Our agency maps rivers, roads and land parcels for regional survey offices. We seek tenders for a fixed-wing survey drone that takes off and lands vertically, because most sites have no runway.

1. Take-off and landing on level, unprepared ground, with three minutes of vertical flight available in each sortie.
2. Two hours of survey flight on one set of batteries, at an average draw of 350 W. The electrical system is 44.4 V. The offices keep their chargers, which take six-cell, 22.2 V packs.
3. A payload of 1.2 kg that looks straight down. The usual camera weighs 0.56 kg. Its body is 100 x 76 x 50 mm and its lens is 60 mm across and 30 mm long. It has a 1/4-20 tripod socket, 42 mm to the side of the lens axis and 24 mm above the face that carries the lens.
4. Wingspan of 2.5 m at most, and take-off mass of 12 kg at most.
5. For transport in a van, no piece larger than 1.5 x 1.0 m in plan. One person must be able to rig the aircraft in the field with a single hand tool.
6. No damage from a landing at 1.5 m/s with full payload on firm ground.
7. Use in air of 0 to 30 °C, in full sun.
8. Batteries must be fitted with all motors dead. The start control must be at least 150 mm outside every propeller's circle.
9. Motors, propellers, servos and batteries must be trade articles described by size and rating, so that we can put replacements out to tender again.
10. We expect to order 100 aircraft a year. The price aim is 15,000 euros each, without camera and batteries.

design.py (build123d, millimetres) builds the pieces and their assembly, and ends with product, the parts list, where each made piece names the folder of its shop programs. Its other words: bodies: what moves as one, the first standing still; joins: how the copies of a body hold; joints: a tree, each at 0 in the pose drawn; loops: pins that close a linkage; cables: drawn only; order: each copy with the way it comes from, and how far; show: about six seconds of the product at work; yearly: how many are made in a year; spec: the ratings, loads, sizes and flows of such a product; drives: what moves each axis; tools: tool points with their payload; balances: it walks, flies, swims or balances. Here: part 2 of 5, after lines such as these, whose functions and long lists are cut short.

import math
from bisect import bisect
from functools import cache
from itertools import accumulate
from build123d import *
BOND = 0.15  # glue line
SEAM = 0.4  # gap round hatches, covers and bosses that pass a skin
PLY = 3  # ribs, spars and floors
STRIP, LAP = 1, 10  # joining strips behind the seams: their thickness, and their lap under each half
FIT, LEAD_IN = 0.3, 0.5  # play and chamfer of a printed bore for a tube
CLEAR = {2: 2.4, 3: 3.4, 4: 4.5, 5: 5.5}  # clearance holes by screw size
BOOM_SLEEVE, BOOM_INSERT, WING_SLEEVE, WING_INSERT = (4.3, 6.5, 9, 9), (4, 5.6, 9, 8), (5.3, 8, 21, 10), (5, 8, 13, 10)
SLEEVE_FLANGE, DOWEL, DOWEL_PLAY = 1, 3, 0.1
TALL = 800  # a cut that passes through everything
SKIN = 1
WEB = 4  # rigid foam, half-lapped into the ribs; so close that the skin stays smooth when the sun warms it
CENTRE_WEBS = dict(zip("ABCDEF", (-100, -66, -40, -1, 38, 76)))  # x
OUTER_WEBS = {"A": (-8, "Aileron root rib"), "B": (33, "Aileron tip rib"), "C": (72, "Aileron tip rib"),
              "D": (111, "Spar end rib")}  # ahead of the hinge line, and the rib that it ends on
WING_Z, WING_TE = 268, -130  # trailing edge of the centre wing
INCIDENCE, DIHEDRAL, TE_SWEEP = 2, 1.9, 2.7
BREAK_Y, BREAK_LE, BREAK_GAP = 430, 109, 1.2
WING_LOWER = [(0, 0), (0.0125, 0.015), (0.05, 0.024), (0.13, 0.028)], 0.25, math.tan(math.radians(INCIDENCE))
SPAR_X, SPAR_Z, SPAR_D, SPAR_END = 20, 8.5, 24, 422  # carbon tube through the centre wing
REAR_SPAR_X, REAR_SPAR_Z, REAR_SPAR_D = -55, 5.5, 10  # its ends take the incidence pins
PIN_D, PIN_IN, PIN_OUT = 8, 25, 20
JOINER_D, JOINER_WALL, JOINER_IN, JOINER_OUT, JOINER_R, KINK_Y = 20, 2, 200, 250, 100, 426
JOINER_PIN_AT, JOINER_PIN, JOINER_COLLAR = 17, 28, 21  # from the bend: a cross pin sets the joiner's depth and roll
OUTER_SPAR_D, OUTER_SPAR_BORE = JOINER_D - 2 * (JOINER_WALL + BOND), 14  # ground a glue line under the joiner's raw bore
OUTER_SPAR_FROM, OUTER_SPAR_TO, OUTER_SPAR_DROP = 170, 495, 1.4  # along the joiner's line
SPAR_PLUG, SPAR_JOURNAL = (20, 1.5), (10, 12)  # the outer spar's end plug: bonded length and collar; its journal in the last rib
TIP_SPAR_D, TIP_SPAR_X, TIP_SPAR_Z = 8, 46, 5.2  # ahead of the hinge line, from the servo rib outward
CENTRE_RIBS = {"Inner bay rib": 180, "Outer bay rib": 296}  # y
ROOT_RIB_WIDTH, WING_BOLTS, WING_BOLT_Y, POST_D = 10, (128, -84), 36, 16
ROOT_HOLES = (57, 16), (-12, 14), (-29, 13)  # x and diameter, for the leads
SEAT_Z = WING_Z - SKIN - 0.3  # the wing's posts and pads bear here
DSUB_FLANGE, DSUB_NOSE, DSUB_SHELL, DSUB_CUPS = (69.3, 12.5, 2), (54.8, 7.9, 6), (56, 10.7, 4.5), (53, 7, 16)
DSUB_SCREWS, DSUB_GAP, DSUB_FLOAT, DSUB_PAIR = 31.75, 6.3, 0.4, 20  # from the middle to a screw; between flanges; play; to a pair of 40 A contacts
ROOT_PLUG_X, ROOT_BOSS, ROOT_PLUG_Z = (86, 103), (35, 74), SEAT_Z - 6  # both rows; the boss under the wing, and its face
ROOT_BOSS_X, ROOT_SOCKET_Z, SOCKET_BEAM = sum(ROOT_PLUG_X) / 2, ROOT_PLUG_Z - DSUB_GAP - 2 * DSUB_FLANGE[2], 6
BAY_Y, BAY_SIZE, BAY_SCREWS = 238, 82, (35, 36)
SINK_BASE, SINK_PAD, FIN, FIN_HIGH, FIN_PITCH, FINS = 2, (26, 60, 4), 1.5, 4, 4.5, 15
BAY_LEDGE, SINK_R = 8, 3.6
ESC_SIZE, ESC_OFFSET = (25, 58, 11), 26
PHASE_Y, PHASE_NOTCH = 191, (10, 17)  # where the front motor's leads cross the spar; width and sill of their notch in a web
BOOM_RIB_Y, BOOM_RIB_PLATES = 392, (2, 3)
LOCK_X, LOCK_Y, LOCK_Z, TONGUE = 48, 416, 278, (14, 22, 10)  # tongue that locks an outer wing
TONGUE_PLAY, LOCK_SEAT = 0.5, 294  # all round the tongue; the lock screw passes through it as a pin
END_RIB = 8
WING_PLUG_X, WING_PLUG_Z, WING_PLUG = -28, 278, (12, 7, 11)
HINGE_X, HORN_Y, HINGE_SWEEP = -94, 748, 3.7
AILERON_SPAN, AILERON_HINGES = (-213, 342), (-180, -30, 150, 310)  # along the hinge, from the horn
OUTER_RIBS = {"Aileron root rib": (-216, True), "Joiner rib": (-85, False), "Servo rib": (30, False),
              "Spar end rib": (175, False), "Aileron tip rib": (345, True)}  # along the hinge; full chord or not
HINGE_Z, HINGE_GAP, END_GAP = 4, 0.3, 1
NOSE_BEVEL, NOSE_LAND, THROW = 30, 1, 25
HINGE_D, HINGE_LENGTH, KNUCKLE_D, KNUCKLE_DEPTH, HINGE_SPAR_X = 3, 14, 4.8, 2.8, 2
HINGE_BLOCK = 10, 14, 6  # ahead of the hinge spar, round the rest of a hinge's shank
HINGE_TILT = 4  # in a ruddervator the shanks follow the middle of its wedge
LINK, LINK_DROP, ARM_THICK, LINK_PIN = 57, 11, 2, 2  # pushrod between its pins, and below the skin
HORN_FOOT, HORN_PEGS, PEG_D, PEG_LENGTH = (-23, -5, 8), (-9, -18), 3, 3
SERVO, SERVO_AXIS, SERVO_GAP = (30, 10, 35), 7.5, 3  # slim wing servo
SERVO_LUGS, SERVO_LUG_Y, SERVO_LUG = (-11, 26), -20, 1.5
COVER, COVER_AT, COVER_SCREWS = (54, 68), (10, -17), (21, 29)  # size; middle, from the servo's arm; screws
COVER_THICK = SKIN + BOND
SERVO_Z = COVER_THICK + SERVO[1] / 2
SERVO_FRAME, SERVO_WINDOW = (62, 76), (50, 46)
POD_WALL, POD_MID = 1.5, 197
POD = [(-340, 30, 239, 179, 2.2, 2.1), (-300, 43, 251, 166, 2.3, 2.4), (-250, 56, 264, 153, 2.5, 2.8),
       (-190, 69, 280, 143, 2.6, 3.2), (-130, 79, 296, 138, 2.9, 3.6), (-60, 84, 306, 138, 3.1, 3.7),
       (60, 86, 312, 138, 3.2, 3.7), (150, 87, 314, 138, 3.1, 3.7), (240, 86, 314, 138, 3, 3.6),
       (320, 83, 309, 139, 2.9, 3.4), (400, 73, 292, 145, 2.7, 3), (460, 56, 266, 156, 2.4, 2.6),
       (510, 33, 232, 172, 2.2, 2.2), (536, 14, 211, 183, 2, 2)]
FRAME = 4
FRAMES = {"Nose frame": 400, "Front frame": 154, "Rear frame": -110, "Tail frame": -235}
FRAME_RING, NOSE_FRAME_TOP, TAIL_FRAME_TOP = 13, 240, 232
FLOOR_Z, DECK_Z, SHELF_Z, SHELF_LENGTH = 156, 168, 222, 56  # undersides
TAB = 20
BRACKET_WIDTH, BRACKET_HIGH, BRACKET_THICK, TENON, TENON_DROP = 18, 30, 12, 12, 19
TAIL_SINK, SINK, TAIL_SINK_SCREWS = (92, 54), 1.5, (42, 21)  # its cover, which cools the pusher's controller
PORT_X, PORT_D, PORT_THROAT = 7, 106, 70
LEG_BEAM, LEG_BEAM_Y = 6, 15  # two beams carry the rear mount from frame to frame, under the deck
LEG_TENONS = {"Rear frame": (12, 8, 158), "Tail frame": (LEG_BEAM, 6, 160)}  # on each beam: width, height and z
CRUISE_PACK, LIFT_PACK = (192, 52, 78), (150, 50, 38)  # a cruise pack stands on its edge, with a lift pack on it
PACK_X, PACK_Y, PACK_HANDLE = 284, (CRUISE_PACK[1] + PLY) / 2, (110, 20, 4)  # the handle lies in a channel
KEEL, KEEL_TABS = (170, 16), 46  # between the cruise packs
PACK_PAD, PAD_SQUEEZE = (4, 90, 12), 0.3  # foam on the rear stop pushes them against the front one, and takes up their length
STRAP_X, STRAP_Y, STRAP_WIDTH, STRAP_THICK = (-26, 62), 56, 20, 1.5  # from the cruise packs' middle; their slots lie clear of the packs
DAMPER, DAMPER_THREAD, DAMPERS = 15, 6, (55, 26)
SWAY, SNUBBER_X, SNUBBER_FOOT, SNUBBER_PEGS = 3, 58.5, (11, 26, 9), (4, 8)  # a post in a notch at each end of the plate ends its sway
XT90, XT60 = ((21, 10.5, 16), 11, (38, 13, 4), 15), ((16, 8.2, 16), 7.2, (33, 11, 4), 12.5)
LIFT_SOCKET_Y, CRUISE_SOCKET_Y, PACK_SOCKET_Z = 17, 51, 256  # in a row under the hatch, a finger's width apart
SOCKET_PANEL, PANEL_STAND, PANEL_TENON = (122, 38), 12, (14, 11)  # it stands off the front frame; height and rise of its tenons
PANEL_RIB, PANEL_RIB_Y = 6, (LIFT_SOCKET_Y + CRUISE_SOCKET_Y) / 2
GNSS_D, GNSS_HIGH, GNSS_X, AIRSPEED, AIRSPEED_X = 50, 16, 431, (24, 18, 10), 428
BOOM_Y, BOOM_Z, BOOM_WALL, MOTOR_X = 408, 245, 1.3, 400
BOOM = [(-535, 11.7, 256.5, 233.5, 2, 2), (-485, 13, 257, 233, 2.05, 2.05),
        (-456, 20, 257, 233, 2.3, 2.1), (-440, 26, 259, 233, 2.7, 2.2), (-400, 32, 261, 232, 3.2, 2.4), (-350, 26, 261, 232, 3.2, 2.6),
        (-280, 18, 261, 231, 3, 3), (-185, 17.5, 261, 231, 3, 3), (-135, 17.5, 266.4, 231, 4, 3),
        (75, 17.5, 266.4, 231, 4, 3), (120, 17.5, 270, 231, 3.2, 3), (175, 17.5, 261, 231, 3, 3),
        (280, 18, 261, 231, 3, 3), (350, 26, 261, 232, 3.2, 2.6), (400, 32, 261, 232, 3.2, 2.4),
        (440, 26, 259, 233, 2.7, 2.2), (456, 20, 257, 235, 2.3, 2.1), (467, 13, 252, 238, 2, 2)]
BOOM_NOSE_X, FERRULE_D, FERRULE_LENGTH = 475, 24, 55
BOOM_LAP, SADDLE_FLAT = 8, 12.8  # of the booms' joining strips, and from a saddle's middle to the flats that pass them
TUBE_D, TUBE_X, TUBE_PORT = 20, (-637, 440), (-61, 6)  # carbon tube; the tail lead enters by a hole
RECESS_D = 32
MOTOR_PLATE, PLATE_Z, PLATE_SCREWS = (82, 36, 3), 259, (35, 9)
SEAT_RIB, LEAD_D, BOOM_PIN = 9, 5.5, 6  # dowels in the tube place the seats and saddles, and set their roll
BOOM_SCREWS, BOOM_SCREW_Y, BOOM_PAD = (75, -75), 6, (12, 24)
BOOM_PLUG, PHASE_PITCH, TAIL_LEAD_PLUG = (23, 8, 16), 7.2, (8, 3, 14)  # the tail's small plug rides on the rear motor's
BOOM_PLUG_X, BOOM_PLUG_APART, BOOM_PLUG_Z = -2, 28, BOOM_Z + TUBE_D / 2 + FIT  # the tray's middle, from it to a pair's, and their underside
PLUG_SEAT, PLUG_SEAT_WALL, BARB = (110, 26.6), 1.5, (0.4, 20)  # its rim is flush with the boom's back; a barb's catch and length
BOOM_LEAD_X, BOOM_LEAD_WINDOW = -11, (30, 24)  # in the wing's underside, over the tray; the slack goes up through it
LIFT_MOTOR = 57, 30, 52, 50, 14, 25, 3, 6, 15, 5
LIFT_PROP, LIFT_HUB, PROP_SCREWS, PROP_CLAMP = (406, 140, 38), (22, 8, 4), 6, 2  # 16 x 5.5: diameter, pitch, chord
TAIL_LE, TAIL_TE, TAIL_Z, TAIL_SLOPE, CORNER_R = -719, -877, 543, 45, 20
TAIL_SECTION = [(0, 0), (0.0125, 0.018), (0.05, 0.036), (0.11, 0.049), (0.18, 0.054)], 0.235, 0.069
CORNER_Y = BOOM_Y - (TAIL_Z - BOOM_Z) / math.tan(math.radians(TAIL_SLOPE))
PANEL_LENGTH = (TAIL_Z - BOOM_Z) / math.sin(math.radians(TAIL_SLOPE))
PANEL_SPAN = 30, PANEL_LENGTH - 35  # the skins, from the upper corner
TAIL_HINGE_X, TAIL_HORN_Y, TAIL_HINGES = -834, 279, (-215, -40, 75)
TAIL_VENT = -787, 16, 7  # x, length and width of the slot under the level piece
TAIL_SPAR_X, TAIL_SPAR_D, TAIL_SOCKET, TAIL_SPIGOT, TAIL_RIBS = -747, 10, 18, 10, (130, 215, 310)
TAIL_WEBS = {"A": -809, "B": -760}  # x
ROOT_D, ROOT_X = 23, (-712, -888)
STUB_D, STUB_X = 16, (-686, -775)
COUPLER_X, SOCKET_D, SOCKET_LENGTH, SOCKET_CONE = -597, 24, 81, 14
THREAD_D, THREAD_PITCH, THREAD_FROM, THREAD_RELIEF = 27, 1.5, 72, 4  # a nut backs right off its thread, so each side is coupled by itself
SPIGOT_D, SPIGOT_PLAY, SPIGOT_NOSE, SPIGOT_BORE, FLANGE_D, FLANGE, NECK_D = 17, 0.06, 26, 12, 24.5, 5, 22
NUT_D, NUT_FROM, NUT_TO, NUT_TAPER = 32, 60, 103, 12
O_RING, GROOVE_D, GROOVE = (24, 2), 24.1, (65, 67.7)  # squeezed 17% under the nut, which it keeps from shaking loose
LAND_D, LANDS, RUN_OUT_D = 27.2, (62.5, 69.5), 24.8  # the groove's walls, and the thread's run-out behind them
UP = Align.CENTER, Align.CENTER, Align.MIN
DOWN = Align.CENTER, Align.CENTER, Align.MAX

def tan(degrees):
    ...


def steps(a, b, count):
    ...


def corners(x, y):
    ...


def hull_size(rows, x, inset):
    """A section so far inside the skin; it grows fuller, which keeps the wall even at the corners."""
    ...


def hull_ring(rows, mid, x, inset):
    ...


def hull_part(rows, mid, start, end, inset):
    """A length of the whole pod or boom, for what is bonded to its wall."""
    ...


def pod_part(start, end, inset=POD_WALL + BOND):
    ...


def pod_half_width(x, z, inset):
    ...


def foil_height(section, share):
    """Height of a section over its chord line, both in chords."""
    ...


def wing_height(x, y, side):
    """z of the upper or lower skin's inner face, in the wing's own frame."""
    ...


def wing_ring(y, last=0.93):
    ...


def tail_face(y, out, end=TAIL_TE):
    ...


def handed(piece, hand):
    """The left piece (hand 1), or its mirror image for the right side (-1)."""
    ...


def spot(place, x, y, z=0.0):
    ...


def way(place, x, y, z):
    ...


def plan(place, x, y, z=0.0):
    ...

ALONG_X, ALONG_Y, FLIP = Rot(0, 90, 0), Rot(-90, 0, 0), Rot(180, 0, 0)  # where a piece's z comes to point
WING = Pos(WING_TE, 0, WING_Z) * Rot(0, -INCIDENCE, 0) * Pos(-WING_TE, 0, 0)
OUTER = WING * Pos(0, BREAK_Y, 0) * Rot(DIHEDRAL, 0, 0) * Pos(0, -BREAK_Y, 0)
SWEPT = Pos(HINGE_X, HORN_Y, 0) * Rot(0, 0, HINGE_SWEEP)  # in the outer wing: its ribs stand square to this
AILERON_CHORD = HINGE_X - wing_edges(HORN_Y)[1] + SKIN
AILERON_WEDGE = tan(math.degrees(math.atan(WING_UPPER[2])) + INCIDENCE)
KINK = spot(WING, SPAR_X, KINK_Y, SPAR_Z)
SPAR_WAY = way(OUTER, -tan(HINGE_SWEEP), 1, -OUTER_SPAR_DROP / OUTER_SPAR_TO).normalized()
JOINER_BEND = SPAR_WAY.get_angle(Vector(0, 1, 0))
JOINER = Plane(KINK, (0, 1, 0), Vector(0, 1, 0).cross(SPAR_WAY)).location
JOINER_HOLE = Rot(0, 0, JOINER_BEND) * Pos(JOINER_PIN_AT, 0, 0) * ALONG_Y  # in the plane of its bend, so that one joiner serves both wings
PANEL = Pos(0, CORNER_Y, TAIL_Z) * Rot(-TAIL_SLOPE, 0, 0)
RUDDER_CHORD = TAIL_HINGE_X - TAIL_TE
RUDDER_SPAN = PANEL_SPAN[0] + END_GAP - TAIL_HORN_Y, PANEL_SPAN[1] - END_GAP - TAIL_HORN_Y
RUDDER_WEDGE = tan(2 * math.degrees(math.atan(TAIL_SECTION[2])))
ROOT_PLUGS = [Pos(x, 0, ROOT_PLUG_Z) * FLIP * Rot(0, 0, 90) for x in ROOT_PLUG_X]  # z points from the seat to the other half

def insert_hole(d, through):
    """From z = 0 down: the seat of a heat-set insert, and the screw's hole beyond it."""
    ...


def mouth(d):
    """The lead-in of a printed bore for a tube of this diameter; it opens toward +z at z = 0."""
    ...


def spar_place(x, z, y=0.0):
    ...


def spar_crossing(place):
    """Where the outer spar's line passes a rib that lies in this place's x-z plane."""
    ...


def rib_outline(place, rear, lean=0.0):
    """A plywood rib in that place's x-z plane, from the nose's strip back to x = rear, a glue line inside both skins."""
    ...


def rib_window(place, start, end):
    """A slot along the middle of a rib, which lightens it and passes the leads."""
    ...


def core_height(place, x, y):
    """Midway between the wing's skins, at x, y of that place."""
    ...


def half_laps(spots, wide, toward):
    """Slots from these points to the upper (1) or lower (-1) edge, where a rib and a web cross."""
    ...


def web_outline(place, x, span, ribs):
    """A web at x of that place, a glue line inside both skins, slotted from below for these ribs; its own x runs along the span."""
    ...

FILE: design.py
def make_centre_web(letter):
    """From the wing root to a boom rib; the two beside the spar bridge the controllers and pass the front motor's leads."""
    x = CENTRE_WEBS[letter]
    floor = wing_height(x, BAY_Y, -1)
    with BuildPart() as web:
        with BuildSketch(Plane.YZ):
            add(web_outline(Location(), x, (WING_BOLT_Y + ROOT_RIB_WIDTH / 2 + FIT, BOOM_RIB_Y - FIT), CENTRE_RIBS.values()))
            if abs(x - SPAR_X) < BAY_SIZE / 2:
                with Locations((BAY_Y, floor - 1)):
                    Trapezoid(BAY_SIZE + 4, SINK_PAD[2] + ESC_SIZE[2] + 2, 60, align=(Align.CENTER, Align.MIN), mode=Mode.SUBTRACT)
                with Locations((PHASE_Y, floor + PHASE_NOTCH[1])):
                    Rectangle(PHASE_NOTCH[0], TALL, align=(Align.CENTER, Align.MIN), mode=Mode.SUBTRACT)
        extrude(amount=WEB / 2, both=True)
    return web.part


def outer_webs_through(along):
    """The letters of the webs that pass the rib at this place."""
    return [letter for letter, (_, last) in OUTER_WEBS.items() if along < OUTER_RIBS[last][0]]


def make_outer_web(letter):
    """From the panel's root to its last rib; the one over the servo bridges it."""
    x, last = OUTER_WEBS[letter]
    start = (BREAK_Y + END_RIB + FIT - HORN_Y - (x - WEB / 2) * math.sin(math.radians(HINGE_SWEEP))) / math.cos(math.radians(HINGE_SWEEP))
    ribs = [along for along, _ in OUTER_RIBS.values() if letter in outer_webs_through(along)]
    with BuildPart() as web:
        with BuildSketch(Plane.YZ):
            add(web_outline(SWEPT, x, (start, OUTER_RIBS[last][0] - PLY / 2 - BOND), ribs))
            if abs(x - LINK - COVER_AT[0]) < SERVO_FRAME[0] / 2:
                with Locations((COVER_AT[1], wing_height(*plan(SWEPT, x, COVER_AT[1]), -1))):
                    Rectangle(SERVO_FRAME[1] + 2, 2 * (SERVO[1] + 1), mode=Mode.SUBTRACT)
        extrude(amount=WEB / 2, both=True)
    return web.part


def make_centre_rib(name):
    place = Pos(0, CENTRE_RIBS[name], 0)
    with BuildPart() as rib:
        with BuildSketch(Plane.XZ):
            add(rib_outline(place, WING_TE + 18))
            for x, z, d in ((SPAR_X, SPAR_Z, SPAR_D), (REAR_SPAR_X, REAR_SPAR_Z, REAR_SPAR_D)):
                with Locations((x, z)):
                    Circle(d / 2 + 0.1, mode=Mode.SUBTRACT)
            add([rib_window(place, -28, -13), rib_window(place, 54, 60)], mode=Mode.SUBTRACT)
            add(half_laps([(x, core_height(place, x, 0)) for x in CENTRE_WEBS.values()], WEB, 1), mode=Mode.SUBTRACT)
        extrude(amount=PLY / 2, both=True)
    return rib.part


def make_outer_rib(name):
    along, whole = OUTER_RIBS[name]
    place = SWEPT * Pos(0, along, 0)
    x, z = spar_crossing(OUTER * place)
    reach = (spot(OUTER * place, x, 0, z) - KINK).length
    with BuildPart() as rib:
        with BuildSketch(Plane.XZ):
            add(rib_outline(place, 22 - AILERON_CHORD) if whole else rib_outline(place, HINGE_SPAR_X + PLY + 2 * BOND, WING_LOWER[2]))
            if reach < OUTER_SPAR_TO + SPAR_JOURNAL[1]:
                with Locations((x, z)):
                    d = JOINER_D if reach < JOINER_OUT else OUTER_SPAR_D if reach < OUTER_SPAR_TO else SPAR_JOURNAL[0]
                    Circle(d / 2 + 0.1, mode=Mode.SUBTRACT)
            if along < 0:
                add(rib_window(place, 46, 59), mode=Mode.SUBTRACT)
            else:
                with Locations((TIP_SPAR_X, TIP_SPAR_Z)):
                    Circle(TIP_SPAR_D / 2 + 0.1, mode=Mode.SUBTRACT)
            if webs := [OUTER_WEBS[letter][0] for letter in outer_webs_through(along)]:
                add(half_laps([(x, core_height(place, x, 0)) for x in webs], WEB, 1), mode=Mode.SUBTRACT)
        extrude(amount=PLY / 2, both=True)
    return rib.part


def make_spar_plug():
    """Bonded into the outer spar's end, at z = 0; its journal is thin enough to leave the last rib its depth."""
    (length, collar), (d, reach), bore = SPAR_PLUG, SPAR_JOURNAL, OUTER_SPAR_BORE - 2 * BOND
    return turned([(bore - 1, -length), (bore, 0.5 - length), (bore, 0), (OUTER_SPAR_D - 0.1, 0), (OUTER_SPAR_D - 0.1, collar), (d, collar),
                   (d, collar + reach - 0.5), (d - 1, collar + reach)], [(bore - 4, -length), (bore - 4, -4), (0, -4), (0, collar + reach)])


def hinge_spar(span, chord, taper, wedge, hinges):
    """Closes a panel ahead of its control surface; x runs along the hinge."""
    with BuildPart() as spar:
        with BuildSketch(Plane.XZ):
            tops = [(y, SKIN - BOND + wedge * (chord - taper * y + HINGE_SPAR_X - SKIN)) for y in span]
            Polygon(*((y, SKIN + BOND) for y in span), *tops[::-1], align=None)
            with Locations(*((y, HINGE_Z) for y in hinges)):
                Circle(HINGE_D / 2 + 0.05, mode=Mode.SUBTRACT)
        extrude(amount=PLY / 2, both=True)
    return spar.part


def make_aileron_spar():
    ends = [along - math.copysign(PLY / 2 + BOND, along) for along, whole in OUTER_RIBS.values() if whole]
    return hinge_spar(ends, AILERON_CHORD, tan(HINGE_SWEEP - TE_SWEEP), AILERON_WEDGE, AILERON_HINGES)


def make_hinge_block():
    with BuildPart() as block:
        with BuildSketch(Plane.YZ):
            with Locations((0, SKIN + BOND)):
                Rectangle(*HINGE_BLOCK[1:], align=(Align.CENTER, Align.MIN))
            with Locations((0, HINGE_Z)):
                Circle(HINGE_D / 2 + 0.05, mode=Mode.SUBTRACT)
        extrude(amount=HINGE_BLOCK[0])
    return block.part


def sleeve_hole(sleeve):
    """From z = 0 up: the seat of a bolt's sleeve, and the way in for its flange and the bolt's head."""
    _, body, length, flange = sleeve
    with BuildPart() as hole:
        Cylinder(body / 2 + 0.05, TALL)
        with Locations((0, 0, length - SLEEVE_FLANGE)):
            Cylinder(flange / 2 + FIT, TALL, align=UP)
    return hole.part


def dsub_seat():
    """From z = 0 down: the window for a D-sub's rear shell, with its float, and the seats of its two inserts."""
    with BuildPart() as seat:
        with BuildSketch():
            RectangleRounded(DSUB_SHELL[0] + 2 * DSUB_FLOAT, DSUB_SHELL[1] + 2 * DSUB_FLOAT, 2.5)
        extrude(amount=-DSUB_CUPS[2])
        with GridLocations(2 * DSUB_SCREWS, 0, 2, 1):
            add(insert_hole(2, SOCKET_BEAM))
    return seat.part


def make_wing_root():
    """Two ribs with the four posts that the wing bolts pass, tied by two webs and the plugs' boss; the posts also carry the fairing."""
    with BuildPart() as root:
        for hand in (1, -1):
            extrude(Face(WING * wing_ring(hand * WING_BOLT_Y)), ROOT_RIB_WIDTH / 2, dir=(0, 1, 0), both=True)
        inside = Solid.extrude(Face(WING * wing_ring(-WING_BOLT_Y)), (0, 2 * WING_BOLT_Y, 0))
        add([inside & (Pos(x, 0, WING_Z) * Box(2, TALL, TALL, mode=Mode.PRIVATE)) for x in WING_BOLTS])
        for x, d in ROOT_HOLES:
            with Locations(spar_place(x, (wing_height(x, 0, 1) + wing_height(x, 0, -1)) / 2)):
                Cylinder(d / 2, TALL, mode=Mode.SUBTRACT)
        for x in WING_BOLTS:
            posts = [Pos(x, hand * WING_BOLT_Y, SEAT_Z) for hand in (1, -1)]
            add([pod_part(x - 20, x + 20) & Solid.make_cylinder(POST_D / 2, 80).moved(post) for post in posts])
            with Locations(*posts):
                add(sleeve_hole(WING_SLEEVE), mode=Mode.SUBTRACT)
        with Locations((ROOT_BOSS_X, 0, ROOT_PLUG_Z)):
            add(pad(ROOT_BOSS, WING_Z + 4 - ROOT_PLUG_Z))
        with Locations(*ROOT_PLUGS):
            add(dsub_seat(), mode=Mode.SUBTRACT)
        for x, z, d in ((SPAR_X, SPAR_Z, SPAR_D), (REAR_SPAR_X, REAR_SPAR_Z, REAR_SPAR_D)):
            with Locations(spar_place(x, z)):
                Cylinder((d + FIT) / 2, TALL, mode=Mode.SUBTRACT)
            with Locations(*(spar_place(x, z, hand * WING_BOLT_Y + ROOT_RIB_WIDTH / 2) for hand in (1, -1))):
                add(mouth(d), mode=Mode.SUBTRACT)
    return root.part


def make_boom_rib(hand):
    """Ends the centre wing: hard points of the boom, mouths of both spars, the wing lock, the aileron's socket and a pocket for the boom leads' slack."""
    inner, outer = BOOM_RIB_Y + BOOM_RIB_PLATES[0], BREAK_Y - BOOM_RIB_PLATES[1]
    with BuildPart() as rib:
        loft([Face(WING * wing_ring(y)) for y in (BOOM_RIB_Y, BREAK_Y)])
        for start, end, floor, edge in ((83, 98, 0, outer), (-45, 4, WING_Z + 3, outer), (-106, -83, 0, outer), (35, 67, 0, LOCK_Y - 11)):
            with Locations((start, inner, floor)):
                Box(end - start, edge - inner, TALL, align=Align.MIN, mode=Mode.SUBTRACT)
        with Locations(*((x, BOOM_Y, SEAT_Z) for x in BOOM_SCREWS)):
            add(pad(BOOM_PAD, 4))
            with Locations((0, BOOM_SCREW_Y), (0, -BOOM_SCREW_Y)):
                add(sleeve_hole(BOOM_SLEEVE), mode=Mode.SUBTRACT)
        with Locations(spar_place(SPAR_X, SPAR_Z, SPAR_END + BOND)):
            Cylinder((SPAR_D + FIT) / 2, TALL, align=DOWN, mode=Mode.SUBTRACT)
            Cone(JOINER_D / 2 + 0.6, JOINER_D / 2 + 1.5, BREAK_Y - SPAR_END, align=UP, mode=Mode.SUBTRACT)  # lead-in for the joiner
        with Locations(spar_place(REAR_SPAR_X, REAR_SPAR_Z, BOOM_Y)):
            Cylinder((REAR_SPAR_D + FIT) / 2, 80, mode=Mode.SUBTRACT)
        for x, z, d in ((SPAR_X, SPAR_Z, SPAR_D), (REAR_SPAR_X, REAR_SPAR_Z, REAR_SPAR_D)):
            with Locations(spar_place(x, z, BOOM_RIB_Y) * FLIP):
                add(mouth(d), mode=Mode.SUBTRACT)
        with Locations((LOCK_X, BREAK_Y, LOCK_Z)):
            Box(TONGUE[0] + 2 * TONGUE_PLAY, 2 * TONGUE[1] + 2, TONGUE[2] + 2 * TONGUE_PLAY, mode=Mode.SUBTRACT)
        with Locations((LOCK_X, LOCK_Y, LOCK_SEAT)):
            add(insert_hole(4, TALL), mode=Mode.SUBTRACT)
            Cylinder(4.1, TALL, align=UP, mode=Mode.SUBTRACT)
        with Locations((BOOM_LEAD_X, BOOM_Y, SEAT_Z)):
            add(pad((BOOM_LEAD_WINDOW[0] - 1, BOOM_LEAD_WINDOW[1]), 6), mode=Mode.SUBTRACT)
        with Locations((WING_PLUG_X, BREAK_Y, WING_PLUG_Z)):
            Box(WING_PLUG[0] + FIT, 10, WING_PLUG[1] + FIT, mode=Mode.SUBTRACT)
        with Locations((sum(CENTRE_WEBS[letter] for letter in "CD") / 2, BOOM_RIB_Y, WING_PLUG_Z + 2)):
            Box(38, 10, 11, mode=Mode.SUBTRACT)  # the leads' way
    return handed(rib.part, hand)


def pad(size, high, radius=3.2):
    with BuildPart() as block:
        with BuildSketch():
            RectangleRounded(*size[:2], radius)
        extrude(amount=high)
    return block.part


def make_panel_root(hand):
    """Root rib of an outer wing: holds the joiner, the incidence pin and the servo's plug, and its tongue takes the lock screw."""
    with BuildPart() as rib:
        loft([Face(WING * wing_ring(BREAK_Y)), Face(OUTER * wing_ring(BREAK_Y + END_RIB))])
        with Locations(spar_place(REAR_SPAR_X, REAR_SPAR_Z, BREAK_Y)):
            Cylinder(PIN_D / 2 + 1.6, PIN_IN + 1, align=UP)
            Cylinder((PIN_D + FIT) / 2, 4 * PIN_IN, mode=Mode.SUBTRACT)
            with Locations(FLIP):
                add(mouth(PIN_D), mode=Mode.SUBTRACT)
        with Locations((LOCK_X, BREAK_Y + 1, LOCK_Z)):
            Box(TONGUE[0], TONGUE[1] + 1, TONGUE[2], align=(Align.CENTER, Align.MAX, Align.CENTER))
        chamfer(rib.edges().group_by(Axis.Y)[0], 1)
        with Locations((LOCK_X, LOCK_Y, LOCK_Z)):
            Cylinder(CLEAR[4] / 2, TALL, mode=Mode.SUBTRACT)
        with Locations(Plane(KINK + SPAR_WAY * JOINER_COLLAR, way(OUTER * SWEPT, 1, 0, 0), SPAR_WAY)):
            Box(JOINER_PIN, JOINER_D + 2.4, JOINER_COLLAR - END_RIB, align=DOWN)
            Cylinder((JOINER_D + FIT) / 2, 80, mode=Mode.SUBTRACT)
        with Locations(JOINER * JOINER_HOLE):
            Cylinder((DOWEL + DOWEL_PLAY) / 2, 2 * JOINER_PIN, mode=Mode.SUBTRACT)
        with Locations(Pos(KINK + SPAR_WAY * (BREAK_Y - KINK_Y)) * ALONG_Y * FLIP):
            add(mouth(JOINER_D), mode=Mode.SUBTRACT)
        with Locations((WING_PLUG_X, BREAK_Y, WING_PLUG_Z)):
            Box(WING_PLUG[0] + FIT, 40, WING_PLUG[1] + FIT, mode=Mode.SUBTRACT)
        extrude(WING * Pos(0, BREAK_Y, 0) * Plane.XZ.location * rib_window(Pos(0, BREAK_Y, 0), 68, 86), 40, both=True, mode=Mode.SUBTRACT)
    return handed(rib.part, hand)


def make_joiner():
    """Bent once, for the dihedral and the spar's sweep. It slides into the centre spar, along -x from the bend."""
    half = JOINER_R * tan(JOINER_BEND / 2)
    out = Vector(1, 0, 0).rotate(Axis.Z, JOINER_BEND)
    with BuildPart() as joiner:
        with BuildLine() as path:
            Line((-JOINER_IN, 0), (-half, 0))
            JernArc((-half, 0), (1, 0), JOINER_R, JOINER_BEND)
            Line(out * half, out * JOINER_OUT)
        with BuildSketch(Plane.YZ.offset(-JOINER_IN)):
            Circle(JOINER_D / 2)
            Circle(JOINER_D / 2 - JOINER_WALL, mode=Mode.SUBTRACT)
        sweep(path=path.wire())
        ends = joiner.faces().filter_by(GeomType.PLANE)
        chamfer([end.outer_wire().edge() for end in ends], 0.5)
        with Locations(JOINER_HOLE):
            Cylinder((DOWEL + DOWEL_PLAY) / 2, JOINER_PIN, mode=Mode.SUBTRACT)
    return joiner.part


def make_bay_frame():
    """Lies on the lower skin along one side of a controller bay; its two ears take the heat sink's screws, which place it while its glue sets."""
    edge = BAY_SIZE / 2 + SEAM
    with BuildPart() as frame:
        with BuildSketch():
            with Locations((edge, 0)):
                Rectangle(BAY_LEDGE, BAY_SIZE + 2 * BAY_LEDGE, align=(Align.MIN, Align.CENTER))
            for hand in (1, -1):
                with Locations((edge + 1, hand * (BAY_SCREWS[1] - 5))):
                    Rectangle(edge + 1 - SPAR_D / 2 - 12, BAY_SIZE / 2 + BAY_LEDGE - BAY_SCREWS[1] + 5,
                              align=(Align.MAX, Align.MIN if hand > 0 else Align.MAX))
                with Locations((BAY_SCREWS[0], hand * BAY_SCREWS[1])):
                    Circle(1.5, mode=Mode.SUBTRACT)  # M2 insert
        extrude(amount=PLY)
    return frame.part


def sink_plate(size, screws, thick):
    with BuildPart() as plate:
        with BuildSketch():
            RectangleRounded(*size, SINK_R)
            with Locations(*corners(*screws)):
                Circle(CLEAR[2] / 2, mode=Mode.SUBTRACT)
        extrude(amount=-thick)
    return plate.part


def make_heat_sink():
    """Low fins below, along the airflow; above, a thick pad under each controller, which stores the heat of a hover."""
    with BuildPart() as sink:
        add(sink_plate((BAY_SIZE, BAY_SIZE), BAY_SCREWS, SINK_BASE))
        with BuildSketch(Plane.XY.offset(-SINK_BASE)):
            with GridLocations(0, FIN_PITCH, 1, FINS):
                Rectangle(BAY_SIZE, FIN)
        extrude(amount=-FIN_HIGH)
        with GridLocations(2 * ESC_OFFSET, 0, 2, 1):
            Box(*SINK_PAD, align=UP)
    return sink.part


def make_tail_heat_sink():
    return sink_plate(TAIL_SINK, TAIL_SINK_SCREWS, SINK)

# ================================================================ control surfaces and linkages
def surface_section(y, chord, wedge):
    """(x, y, z) round a control surface at y: underside flat, nose bevelled both ways from the hinge."""
    low, high = HINGE_Z - NOSE_LAND / 2, HINGE_Z + NOSE_LAND / 2
    back = (2 * SKIN + wedge * (chord - HINGE_GAP - SKIN) - high) / (1 / tan(NOSE_BEVEL) + wedge)
    points = [(-chord, 0), (-HINGE_GAP - low * tan(NOSE_BEVEL), 0), (-HINGE_GAP, low), (-HINGE_GAP, high),
              (-HINGE_GAP - back, high + back / tan(NOSE_BEVEL)), (-chord, 2 * SKIN - wedge * SKIN)]
    return [(x, y, z) for x, z in points]


def aileron_sections():
    return [surface_section(y, AILERON_CHORD - y * tan(HINGE_SWEEP - TE_SWEEP), AILERON_WEDGE) for y in AILERON_SPAN]


def ruddervator_sections():
    return [surface_section(y, RUDDER_CHORD + SKIN, RUDDER_WEDGE) for y in RUDDER_SPAN]


def hinge_bore(y, tilt):
    """The mouth of a hinge's hole in a control surface; z points out of it."""
    return Pos(0, y, HINGE_Z) * Rot(0, -tilt, 0) * Pos(-HINGE_GAP, 0, 0) * ALONG_X


def control_surface(sections, hinges, tilt=0):
    with BuildPart() as surface:
        loft([Face(Wire.make_polygon(points)) for points in sections], ruled=True)
        with Locations(*(hinge_bore(y, tilt) for y in hinges)):
            Cylinder(KNUCKLE_D / 2, 2 * KNUCKLE_DEPTH, mode=Mode.SUBTRACT)
            with Locations((0, 0, -KNUCKLE_DEPTH)):
                Cone(0, KNUCKLE_D / 2, KNUCKLE_D / 2 / tan(59), align=DOWN, mode=Mode.SUBTRACT)  # the drill's point
            Cylinder(HINGE_D / 2 + 0.05, HINGE_LENGTH + 1, align=DOWN, mode=Mode.SUBTRACT)
        with Locations(*((x, 0, 0) for x in HORN_PEGS)):
            Cylinder(PEG_D / 2 + 0.05, PEG_LENGTH + 0.5, align=UP, mode=Mode.SUBTRACT)
    return surface.part


def make_aileron(hand):
    return handed(control_surface(aileron_sections(), AILERON_HINGES), hand)


def make_ruddervator(hand):
    return handed(control_surface(ruddervator_sections(), TAIL_HINGES, HINGE_TILT), hand)


def make_horn():
    rear, front, wide = HORN_FOOT
    with BuildPart() as horn:
        with BuildSketch(Plane.XZ):
            Polygon((rear + 3, -1), (-2, -LINK_DROP - 2.2), (2, -LINK_DROP + 2.2), (front - 1, -1), align=None)
            with Locations((0, -LINK_DROP)):
                Circle(3.1)
                Circle(LINK_PIN / 2 + 0.1, mode=Mode.SUBTRACT)
        extrude(amount=ARM_THICK / 2, both=True)
        with Locations(((rear + front) / 2, 0, -1.5)):
            add(pad((front - rear, wide), 1.5, 2))
        with Locations(*((x, 0, 0) for x in HORN_PEGS)):
            Cylinder(PEG_D / 2 - 0.05, PEG_LENGTH, align=UP)
    return horn.part


def make_servo_cover(hand):
    """Flush with the skin; the servo is screwed to two bars, which stiffen it. The origin lies under the servo's arm."""
    with BuildPart() as cover:
        with BuildSketch():
            with Locations(COVER_AT):
                RectangleRounded(*COVER, 3.6)
                with Locations(*corners(*COVER_SCREWS)):
                    Circle(CLEAR[2] / 2, mode=Mode.SUBTRACT)
            SlotOverall(17, ARM_THICK + 2, mode=Mode.SUBTRACT)
        extrude(amount=COVER_THICK)
        bar = SERVO_Z - SERVO_LUG / 2 - COVER_THICK
        with Locations(*((x, COVER_AT[1], COVER_THICK) for x in SERVO_LUGS)):
            add(pad((6, SERVO_WINDOW[1] - 3), bar, 2))
        with Locations(*((x, SERVO_LUG_Y, COVER_THICK + bar) for x in SERVO_LUGS)):
            add(insert_hole(2, bar), mode=Mode.SUBTRACT)
    return handed(cover.part, hand)


def make_servo_frame():
    """Bonded with its cover screwed on, which places it in the skin's opening."""
    with BuildPart() as frame:
        with BuildSketch():
            RectangleRounded(*SERVO_FRAME, 4)
            RectangleRounded(*SERVO_WINDOW, 3, mode=Mode.SUBTRACT)
            with Locations(*corners(*COVER_SCREWS)):
                Circle(1.5, mode=Mode.SUBTRACT)  # M2 insert
        extrude(amount=PLY)
    return frame.part


# ================================================================ tail
def tail_spigot(y, toward):
    """Goes into the end of a tail panel, ahead of its hinge spar."""
    face = tail_face(y - toward * 2, -BOND, TAIL_HINGE_X + HINGE_SPAR_X + PLY + 1)
    return Solid.extrude(face, (0, toward * (TAIL_SPIGOT + 2), 0))


def tail_pockets(y, length):
    """Through a spigot, ahead of the spar and behind it: they save weight and let out the powder."""
    with BuildPart() as pockets:
        extrude(tail_face(y, -1.4, TAIL_HINGE_X + 8), length, dir=(0, 1, 0))
        with Locations((TAIL_SPAR_X, y, 0)):
            Box(TAIL_SPAR_D + 4, TALL, TALL, mode=Mode.SUBTRACT)
    return pockets.part


def make_tail_top():
    """The level piece with both corners; hollow, with a web behind the spars' line."""
    bend = CORNER_R * tan(TAIL_SLOPE / 2)
    end = PANEL_SPAN[0] - BOND
    with BuildSketch(Plane.XZ) as hollow:
        add(Plane.XZ.to_local_coords(tail_face(0, SKIN)))
        add(Plane.XZ.to_local_coords(tail_face(0, 0, TAIL_TE + 12)), mode=Mode.SUBTRACT)
        with Locations((TAIL_HINGE_X + 45, 0)):
            add(Face.make_rect(SKIN, 2 * TAIL_SECTION[2] * (TAIL_HINGE_X + 45 - TAIL_TE) + SKIN))
    section = hollow.sketch.face()
    with BuildPart() as half:
        extrude(section.moved(Pos(0, 0, TAIL_Z)), CORNER_Y - bend, dir=(0, 1, 0))
        revolve(section.moved(Pos(0, CORNER_Y - bend, TAIL_Z)), Axis((0, CORNER_Y - bend, TAIL_Z - CORNER_R), (-1, 0, 0)), TAIL_SLOPE)
        extrude(section.moved(PANEL * Pos(0, bend, 0)), end - bend - 12, dir=way(PANEL, 0, 1, 0))
        extrude(tail_face(end - 12, SKIN).moved(PANEL), 12, dir=way(PANEL, 0, 1, 0))
        add(tail_spigot(end, 1).moved(PANEL))
        with Locations(PANEL * Pos(TAIL_SPAR_X, end, 0) * ALONG_Y):
            Cylinder((TAIL_SPAR_D + FIT) / 2, 2 * 12 + 1, mode=Mode.SUBTRACT)
            with Locations((0, 0, TAIL_SPIGOT)):
                add(mouth(TAIL_SPAR_D), mode=Mode.SUBTRACT)
        add(tail_pockets(end - 13, 30).moved(PANEL), mode=Mode.SUBTRACT)
    with BuildPart() as top:
        add([handed(half.part, hand) for hand in (1, -1)])
        with BuildSketch(Plane((TAIL_VENT[0], 0, TAIL_Z - 3))):
            SlotOverall(*TAIL_VENT[1:])
        extrude(amount=-20, mode=Mode.SUBTRACT)
    return top.part


def make_tail_root():
    """The streamlined foot of a tail panel, on the tail tube; in the panel's frame."""
    front, tip = ROOT_X
    start, r = PANEL_SPAN[1] + BOND, ROOT_D / 2
    with BuildPart() as root:
        with BuildSketch(Plane.XY.shift_origin((0, PANEL_LENGTH, 0))):
            with BuildLine():
                Polyline((tip + 48, r), (front, r), (front, 0), (tip, 0))
                Spline((tip, 0), (tip + 5, 5.2), (tip + 22, 9.8), (tip + 48, r), tangents=((0, 1), (1, 0)))
            make_face()
        revolve(axis=Axis((0, PANEL_LENGTH, 0), (1, 0, 0)))
        extrude(tail_face(start, SKIN), PANEL_LENGTH - start, dir=(0, 1, 0))
        add(tail_spigot(start, -1))
        with Locations(Pos(front, PANEL_LENGTH, 0) * ALONG_X):
            Cylinder((STUB_D + FIT) / 2, front - STUB_X[1] + BOND, align=DOWN, mode=Mode.SUBTRACT)
            Cylinder(STUB_D / 2 - 1, front - tip - 40, align=DOWN, mode=Mode.SUBTRACT)
            add(mouth(STUB_D), mode=Mode.SUBTRACT)
        with Locations(Pos(TAIL_SPAR_X, start + TAIL_SOCKET, 0) * ALONG_Y):
            Cylinder((TAIL_SPAR_D + FIT) / 2, 60, align=DOWN, mode=Mode.SUBTRACT)
        with Locations(Pos(TAIL_SPAR_X, start - TAIL_SPIGOT, 0) * ALONG_Y * FLIP):
            add(mouth(TAIL_SPAR_D), mode=Mode.SUBTRACT)
        add(tail_pockets(start - 20, PANEL_LENGTH - start + 20 - r + 1), mode=Mode.SUBTRACT)
        with Locations((STUB_X[1] - 20, PANEL_LENGTH, 0)):
            Box(30, 2 * ROOT_D, 6, align=(Align.CENTER, Align.MAX, Align.CENTER), mode=Mode.SUBTRACT)  # the servo lead's way
    return root.part


def make_tail_rib():
    with BuildPart() as rib:
        extrude(tail_face(0, -BOND, TAIL_HINGE_X + HINGE_SPAR_X + PLY + 0.6), PLY / 2, both=True)
        with BuildSketch(Plane.XZ):
            with Locations((TAIL_SPAR_X, 0)):
                Circle(TAIL_SPAR_D / 2 + 0.1)
            with Locations((-785, 0)):
                SlotOverall(34, 5)
            with Locations((TAIL_LE, 0)):
                Rectangle(2 * (LAP + STRIP), TALL)
            add(half_laps([(x, 0) for x in TAIL_WEBS.values()], WEB, 1))
        extrude(amount=PLY, both=True, mode=Mode.SUBTRACT)
    return rib.part


def make_tail_web(letter):
    """Between the spigots of the tail's top and root; it bridges the servo's frame."""
    chord = TAIL_LE - TAIL_TE
    half = chord * foil_height(TAIL_SECTION, (TAIL_LE - TAIL_WEBS[letter] + WEB / 2) / chord) - BOND
    with BuildPart() as web:
        with BuildSketch(Plane.YZ):
            with Locations((sum(PANEL_SPAN) / 2, 0)):
                Rectangle(PANEL_SPAN[1] - PANEL_SPAN[0] - 2 * (TAIL_SPIGOT + FIT), 2 * half)
            add(half_laps([(y, 0) for y in TAIL_RIBS], PLY, -1), mode=Mode.SUBTRACT)
            with Locations((TAIL_HORN_Y + COVER_AT[1], -half)):
                Rectangle(SERVO_FRAME[1] + 2, 2 * (PLY + 1), mode=Mode.SUBTRACT)
        extrude(amount=WEB / 2, both=True)
    return web.part


def make_tail_hinge_spar():
    return hinge_spar([y - TAIL_HORN_Y for y in PANEL_SPAN], RUDDER_CHORD + SKIN, 0, RUDDER_WEDGE, TAIL_HINGES)


def turned(outside, inside):
    """A turned piece along z, from (diameter, z) rows that both run toward +z."""
    with BuildPart() as piece:
        with BuildSketch(Plane.XZ):
            Polygon(*((d / 2, z) for d, z in [*outside, *inside[::-1]]), align=None)
        revolve(axis=Axis.Z)
    return piece.part


TUBE_END, SPIGOT_END = COUPLER_X - TUBE_X[0], COUPLER_X - ROOT_X[0] - BOND
SHOULDER = SOCKET_LENGTH + FLANGE
SOCKET_OUTSIDE = [(TUBE_D + 2, 0), (SOCKET_D, SOCKET_CONE), (SOCKET_D, LANDS[0] - 1.6), (LAND_D, LANDS[0]), (LAND_D, THREAD_FROM),
                  (THREAD_D, THREAD_FROM), (THREAD_D, SOCKET_LENGTH - 1.2), (THREAD_D - 2.4, SOCKET_LENGTH)]
SOCKET_GROOVES = (GROOVE_D, *GROOVE), (RUN_OUT_D, LANDS[1], THREAD_FROM)
SOCKET_INSIDE = [(TUBE_D + 0.2, 0), (TUBE_D + 0.2, TUBE_END + BOND), (SPIGOT_D, TUBE_END + BOND),
                 (SPIGOT_D, SOCKET_LENGTH - 0.8), (SPIGOT_D + 1.6, SOCKET_LENGTH)]
SPIGOT_OUTSIDE = [(SPIGOT_D - 1.6, SOCKET_LENGTH - SPIGOT_NOSE), (SPIGOT_D - SPIGOT_PLAY, SOCKET_LENGTH - SPIGOT_NOSE + 0.8),
                  (SPIGOT_D - SPIGOT_PLAY, SOCKET_LENGTH), (FLANGE_D, SOCKET_LENGTH), (FLANGE_D, SHOULDER), (NECK_D, SHOULDER),
                  (NECK_D, SPIGOT_END)]
SPIGOT_INSIDE = [(SPIGOT_BORE, SOCKET_LENGTH - SPIGOT_NOSE), (SPIGOT_BORE, COUPLER_X - STUB_X[0] - BOND),
                 (STUB_D + 0.2, COUPLER_X - STUB_X[0] - BOND), (STUB_D + 0.2, SPIGOT_END - 0.5), (STUB_D + 1.2, SPIGOT_END)]
NUT_OUTSIDE = [(NUT_D - 2, NUT_FROM), (NUT_D, NUT_FROM + 6), (NUT_D, NUT_TO - NUT_TAPER), (NECK_D + 4, NUT_TO)]
NUT_INSIDE = [(THREAD_D + 1.4, NUT_FROM), (THREAD_D + 0.4, NUT_FROM + 1), (THREAD_D + 0.4, THREAD_FROM), (THREAD_D, THREAD_FROM),
              (THREAD_D, SHOULDER - THREAD_RELIEF), (THREAD_D + 0.4, SHOULDER - THREAD_RELIEF), (THREAD_D + 0.4, SHOULDER),
              (NECK_D + 0.3, SHOULDER), (NECK_D + 0.3, NUT_TO)]


def make_coupler_socket():
    with BuildPart() as socket:
        add(turned(SOCKET_OUTSIDE, SOCKET_INSIDE))
        for d, *ends in SOCKET_GROOVES:
            add(turned([(NUT_D, z) for z in ends], [(d, z) for z in ends]), mode=Mode.SUBTRACT)
    return socket.part


def make_coupler_spigot():
    """The two couplers hold the tail square between them, so neither is keyed."""
    return turned(SPIGOT_OUTSIDE, SPIGOT_INSIDE)


def make_coupler_nut():
    """A knurled hand nut, captive on the spigot, which it draws into the socket."""
    return turned(NUT_OUTSIDE, NUT_INSIDE)


FERRULE_OUTSIDE = [(FERRULE_D, 0), (FERRULE_D, FERRULE_LENGTH - 1), (FERRULE_D - 2, FERRULE_LENGTH)]
FERRULE_INSIDE = [(TUBE_D + 1.2, 0), (TUBE_D + 0.2, 0.5), (TUBE_D + 0.2, FERRULE_LENGTH)]


def make_ferrule():
    """The black sleeve on a boom's tube, behind its shells; z runs aft."""
    return turned(FERRULE_OUTSIDE, FERRULE_INSIDE)


# ================================================================ inside the booms
def make_motor_seat():
    """Two bulkheads on the boom's tube, joined by the walls of the well under the motor; x points away from the wing."""
    well = PLATE_SCREWS[0] - SEAT_RIB / 2
    with BuildPart() as seat:
        add(hull_part(BOOM, BOOM_Z, MOTOR_X - well - SEAT_RIB, MOTOR_X + well + SEAT_RIB, BOOM_WALL + BOND).moved(Pos(-MOTOR_X, 0, 0)))
        with Locations((0, 0, BOOM_Z + 5)):
            add(pad((MOTOR_PLATE[0] - 2, MOTOR_PLATE[1] - 1), 20, 9))
        split(bisect_by=Plane.XY.offset(PLATE_Z), keep=Keep.BOTTOM)
        with BuildSketch():
            Rectangle(2 * well, TALL)
            Rectangle(2 * well, RECESS_D + 7, mode=Mode.SUBTRACT)
            RectangleRounded(2 * well, RECESS_D, 2)
        extrude(amount=TALL, mode=Mode.SUBTRACT)
        with BuildSketch(Plane.YZ):
            with Locations((0, BOOM_Z)):
                Circle((TUBE_D + FIT) / 2)
                with GridLocations(TUBE_D + 3, 0, 2, 1):
                    SlotOverall(9, LEAD_D + 0.7)  # the motor leads' way
        extrude(amount=TALL, both=True, mode=Mode.SUBTRACT)
        with Locations(*(Pos(x, 0, BOOM_Z) * ALONG_X * FLIP for x in (-well - SEAT_RIB, well))):
            add(mouth(TUBE_D), mode=Mode.SUBTRACT)
        with Locations(*((x, y, PLATE_Z) for x, y in corners(*PLATE_SCREWS))):
            add(insert_hole(3, 5.7), mode=Mode.SUBTRACT)
        with Locations((-PLATE_SCREWS[0], 0, BOOM_Z)):
            Cylinder((DOWEL + DOWEL_PLAY) / 2, TALL, align=UP, mode=Mode.SUBTRACT)
    return seat.part


def make_boom_saddle():
    """A hard point on the boom's tube; it is open on the side where the motor leads pass."""
    half = BOOM_PAD[0] / 2 + 2
    with BuildPart() as saddle:
        extrude(Face(hull_ring(BOOM, BOOM_Z, 0, BOOM_WALL + BOND)), half, both=True)
        with Locations((0, 0, BOOM_Z + 5)):
            add(pad(BOOM_PAD, SEAT_Z - BOOM_Z - 5))
        with BuildSketch(Plane.YZ):
            with Locations((0, BOOM_Z)):
                Circle((TUBE_D + FIT) / 2)
                Rectangle(TUBE_D, LEAD_D + 0.7, align=(Align.MAX, Align.CENTER))
            with Locations((0, BOOM_Z + BOOM_LAP + FIT)), GridLocations(2 * SADDLE_FLAT + TUBE_D, 0, 2, 1):
                Rectangle(TUBE_D, TALL, align=(Align.CENTER, Align.MAX))
        extrude(amount=TALL, both=True, mode=Mode.SUBTRACT)
        with Locations(Pos(0, 0, BOOM_Z) * ALONG_X), Locations(Pos(0, 0, half), FLIP * Pos(0, 0, half)):
            add(mouth(TUBE_D), mode=Mode.SUBTRACT)
        with Locations((0, BOOM_SCREW_Y, SEAT_Z), (0, -BOOM_SCREW_Y, SEAT_Z)):
            add(make_flanged_bush((0, *BOOM_INSERT[1:])), mode=Mode.SUBTRACT)
        with Locations((0, 0, BOOM_Z)):
            Cylinder((DOWEL + DOWEL_PLAY) / 2, TALL, align=DOWN, mode=Mode.SUBTRACT)
    return saddle.part


def make_plug_seat():
    """A tray on the boom's tube, placed by the shell's opening: both joined pairs of plugs clip into it end to end, and their leads leave under its ends."""
    (length, wide), (_, high, half), (catch, barb) = PLUG_SEAT, BOOM_PLUG, BARB
    inside, top, bed = wide / 2 - PLUG_SEAT_WALL, BOOM_PLUG_Z + high + 0.1, BOOM_PLUG_APART + half
    with BuildPart() as seat:
        with BuildSketch(Plane.YZ):
            with Locations((0, BOOM_PLUG_Z)):
                Rectangle(wide, 3, align=(Align.CENTER, Align.MAX))
                Rectangle(wide, high, align=(Align.CENTER, Align.MIN))
                Rectangle(2 * inside, TALL, align=(Align.CENTER, Align.MIN), mode=Mode.SUBTRACT)
                Rectangle(9, TALL, mode=Mode.SUBTRACT)
        extrude(amount=bed, both=True)
        with BuildSketch(Plane.XY.offset(top - 1.5)):
            RectangleRounded(length, wide, 3.2)
            RectangleRounded(length - 2 * PLUG_SEAT_WALL, 2 * inside, 1.7, mode=Mode.SUBTRACT)
        extrude(amount=SEAT_Z - FIT - top + 1.5)
        with Locations((0, 0, BOOM_PLUG_Z - 0.5)):
            Box(6, 2 * inside, 4)  # a bridge over the tube
        with Locations(Pos(0, 0, BOOM_Z) * ALONG_X):
            Cylinder((TUBE_D + FIT) / 2, length, mode=Mode.SUBTRACT)
        for x, hand in corners(BOOM_PLUG_APART, 1):
            tip = BOOM_PLUG[0] / 2 - catch
            with BuildSketch(Plane.YZ.offset(x)):
                Polygon(*[(hand * y, top + z) for y, z in ((inside, -0.2), (inside, 2.8), (tip, 0.8), (tip, 0.2))][::hand], align=None)
            extrude(amount=barb / 2, both=True)
    return seat.part


def make_motor_plate():
    with BuildPart() as plate:
        with BuildSketch():
            RectangleRounded(*MOTOR_PLATE[:2], 10)
            Circle(6, mode=Mode.SUBTRACT)
            with PolarLocations(LIFT_MOTOR[5] / 2, 4, 45):  # four M3 on a 25 circle
                Circle(CLEAR[3] / 2, mode=Mode.SUBTRACT)
            with Locations(*corners(*PLATE_SCREWS)):
                Circle(CLEAR[3] / 2, mode=Mode.SUBTRACT)
            with GridLocations(48, 0, 2, 1):
                RectangleRounded(10, 18, 3, mode=Mode.SUBTRACT)  # leads and cooling air
        extrude(amount=MOTOR_PLATE[2])
    return plate.part


def make_prop_clamp():
    with BuildPart() as clamp:
        with BuildSketch():
            Circle(LIFT_HUB[0] / 2)
            with GridLocations(2 * PROP_SCREWS, 0, 2, 1):
                Circle(CLEAR[3] / 2, mode=Mode.SUBTRACT)
        extrude(amount=PROP_CLAMP)
    return clamp.part


# ================================================================ inside the pod
# Each floor: its underside, the frames behind and ahead of it, and its tabs in each (y).
FLOORS = {"Battery floor": (FLOOR_Z, "Front frame", "Nose frame", (45, -45), (0,)),
          "Camera floor": (FLOOR_Z, "Rear frame", "Front frame", (35, -35), (0,)),
          "Rear deck": (DECK_Z, "Tail frame", "Rear frame", (0,), (0,))}
STOP_X = PACK_X + (CRUISE_PACK[0] + PLY) / 2, PACK_X - (CRUISE_PACK[0] + PLY) / 2 - PACK_PAD[0] * (1 - PAD_SQUEEZE)


def frame_face(x, thick, inset):
    """The pod's section across a frame at x, where it is narrowest, in the frame's y and z."""
    tight = min((x - thick / 2, x + thick / 2), key=lambda at: hull_size(POD, at, 0)[0])
    return Plane.YZ.offset(tight).to_local_coords(Face(hull_ring(POD, POD_MID, tight, inset)))


def make_frame(name):
    x = FRAMES[name]
    mortises = [(y, z + PLY / 2) for z, behind, ahead, rear_tabs, front_tabs in FLOORS.values()
                for y in rear_tabs * (behind == name) + front_tabs * (ahead == name)]
    sill = max(z for _, z in mortises) + 8
    head = {"Nose frame": SHELF_Z - 8, "Tail frame": TALL}.get(name, SEAT_Z - BRACKET_HIGH - 3)
    with BuildSketch() as window:
        add(frame_face(x, FRAME, FRAME_RING))
        with Locations((0, sill)):
            Rectangle(TALL, head - sill, align=(Align.CENTER, Align.MIN), mode=Mode.INTERSECT)
        fillet([v for v in window.vertices() if min(abs(v.Y - sill), abs(v.Y - head)) < 0.01], 5)
    with BuildPart() as frame:
        with BuildSketch(Plane.YZ.offset(x)):
            add(frame_face(x, FRAME, POD_WALL + BOND))
            if top := {"Nose frame": NOSE_FRAME_TOP, "Rear frame": SEAT_Z - 1, "Tail frame": TAIL_FRAME_TOP}.get(name):
                with Locations((0, top)):
                    Rectangle(TALL, TALL, align=(Align.CENTER, Align.MIN), mode=Mode.SUBTRACT)
            add(window.sketch, mode=Mode.SUBTRACT)
            with Locations(*mortises, *[(0, SHELF_Z + PLY / 2)] * (name == "Nose frame")):
                Rectangle(TAB + 0.2, PLY + 0.2, mode=Mode.SUBTRACT)
            if name in ("Front frame", "Rear frame"):
                with Locations((WING_BOLT_Y, SEAT_Z - TENON_DROP), (-WING_BOLT_Y, SEAT_Z - TENON_DROP)):
                    Rectangle(TENON + FIT, TENON + FIT, mode=Mode.SUBTRACT)
            if name in LEG_TENONS:
                wide, high, z = LEG_TENONS[name]
                with Locations((LEG_BEAM_Y, z), (-LEG_BEAM_Y, z)):
                    Rectangle(wide + FIT, high + FIT, mode=Mode.SUBTRACT)
            if name == "Front frame":
                with Locations((0, SEAT_Z + 24)):
                    SlotOverall(70, 16, mode=Mode.SUBTRACT)
                for (body, *_), y in ((XT90, LIFT_SOCKET_Y), (XT60, CRUISE_SOCKET_Y)):
                    with Locations((y, PACK_SOCKET_Z), (-y, PACK_SOCKET_Z)):
                        SlotOverall(body[0], body[1] - 1, 90, mode=Mode.SUBTRACT)  # the leads' way
                with Locations((0, PACK_SOCKET_Z + PANEL_TENON[1])), GridLocations(2 * PANEL_RIB_Y, 0, 2, 1):
                    Rectangle(PANEL_RIB + FIT, PANEL_TENON[0] + FIT, mode=Mode.SUBTRACT)
        extrude(amount=FRAME / 2, both=True)
    return frame.part


def make_floor(name):
    z, behind, ahead, rear_tabs, front_tabs = FLOORS[name]
    rear, front = FRAMES[behind] + FRAME / 2 + BOND, FRAMES[ahead] - FRAME / 2 - BOND
    edge = [(x, pod_half_width(x, z, POD_WALL + 2 * BOND)) for x in steps(rear, front, 8)]
    with BuildPart() as floor:
        with BuildSketch(Plane.XY.offset(z)):
            with BuildLine():
                Spline(edge)
                Spline([(x, -y) for x, y in edge])
                for x, y in (edge[0], edge[-1]):
                    Line((x, y), (x, -y))
            make_face()
            with Locations(*((rear, y) for y in rear_tabs), *((front, y) for y in front_tabs)):
                Rectangle(2 * FRAME, TAB)
            if name == "Battery floor":
                with Locations(*((PACK_X + x, 0) for x in STRAP_X)), GridLocations(0, 2 * STRAP_Y + PLY, 1, 2):
                    Rectangle(STRAP_WIDTH + 2, PLY, mode=Mode.SUBTRACT)
                with Locations((PACK_X, 0)), GridLocations(2 * KEEL_TABS, 0, 2, 1):
                    Rectangle(TAB / 2 + 0.2, PLY + 0.2, mode=Mode.SUBTRACT)
                with Locations(*((x, 0) for x in STOP_X)):
                    Rectangle(PLY + 0.2, 2 * TAB + 0.2, mode=Mode.SUBTRACT)
            if name == "Camera floor":
                with Locations((PORT_X, 0)):
                    Circle(PORT_THROAT / 2 + 3, mode=Mode.SUBTRACT)
                    with Locations(*corners(*DAMPERS)):
                        Circle(CLEAR[4] / 2, mode=Mode.SUBTRACT)
                    with Locations(*corners(SNUBBER_X, SNUBBER_PEGS[1])):
                        Circle((SNUBBER_PEGS[0] + FIT) / 2, mode=Mode.SUBTRACT)
        extrude(amount=PLY)
    return floor.part


def make_battery_stop():
    with BuildPart() as stop:
        with BuildSketch(Plane.YZ):
            with Locations((0, PLY)):
                Trapezoid(110, 16, 60, align=(Align.CENTER, Align.MIN))
            Rectangle(2 * TAB, PLY + 1, align=(Align.CENTER, Align.MIN))
        extrude(amount=PLY / 2, both=True)
    return stop.part


def make_battery_keel():
    """Each cruise pack is strapped against it, so the first one in stays out of the second one's way."""
    with BuildPart() as keel:
        with BuildSketch(Plane.XZ):
            with Locations((0, PLY)):
                Trapezoid(*KEEL, 60, align=(Align.CENTER, Align.MIN))
            with GridLocations(2 * KEEL_TABS, 0, 2, 1):
                Rectangle(TAB / 2, PLY + 1, align=(Align.CENTER, Align.MIN))
        extrude(amount=PLY / 2, both=True)
    return keel.part


def make_socket_panel():
    """Holds the packs' four sockets out in the hatch's opening, on two ribs that are tenoned into the front frame; z = 0 is their middle."""
    with BuildPart() as panel:
        with BuildSketch(Plane.YZ):
            RectangleRounded(*SOCKET_PANEL, 5)
            for (body, _, _, screws), y in ((XT90, LIFT_SOCKET_Y), (XT60, CRUISE_SOCKET_Y)):
                with GridLocations(2 * y, 0, 2, 1):
                    Rectangle(body[1] + SEAM, body[0] + SEAM, mode=Mode.SUBTRACT)
                    with GridLocations(0, 2 * screws, 1, 2):
                        Circle(CLEAR[3] / 2, mode=Mode.SUBTRACT)
        extrude(amount=FRAME)
        with GridLocations(0, 2 * PANEL_RIB_Y, 1, 2):
            Box(PANEL_STAND - BOND, PANEL_RIB, SOCKET_PANEL[1], align=(Align.MAX, Align.CENTER, Align.CENTER))
            with Locations((0, 0, PANEL_TENON[1])):
                Box(PANEL_STAND + FRAME - BOND, PANEL_RIB, PANEL_TENON[0], align=(Align.MAX, Align.CENTER, Align.CENTER))
    return panel.part


def make_nose_shelf():
    with BuildPart() as shelf:
        with BuildSketch():
            with Locations((BOND + SHELF_LENGTH / 2, 0)):
                RectangleRounded(SHELF_LENGTH, GNSS_D + 6, 6)
            Rectangle(2 * FRAME, TAB)
        extrude(amount=PLY)
    return shelf.part
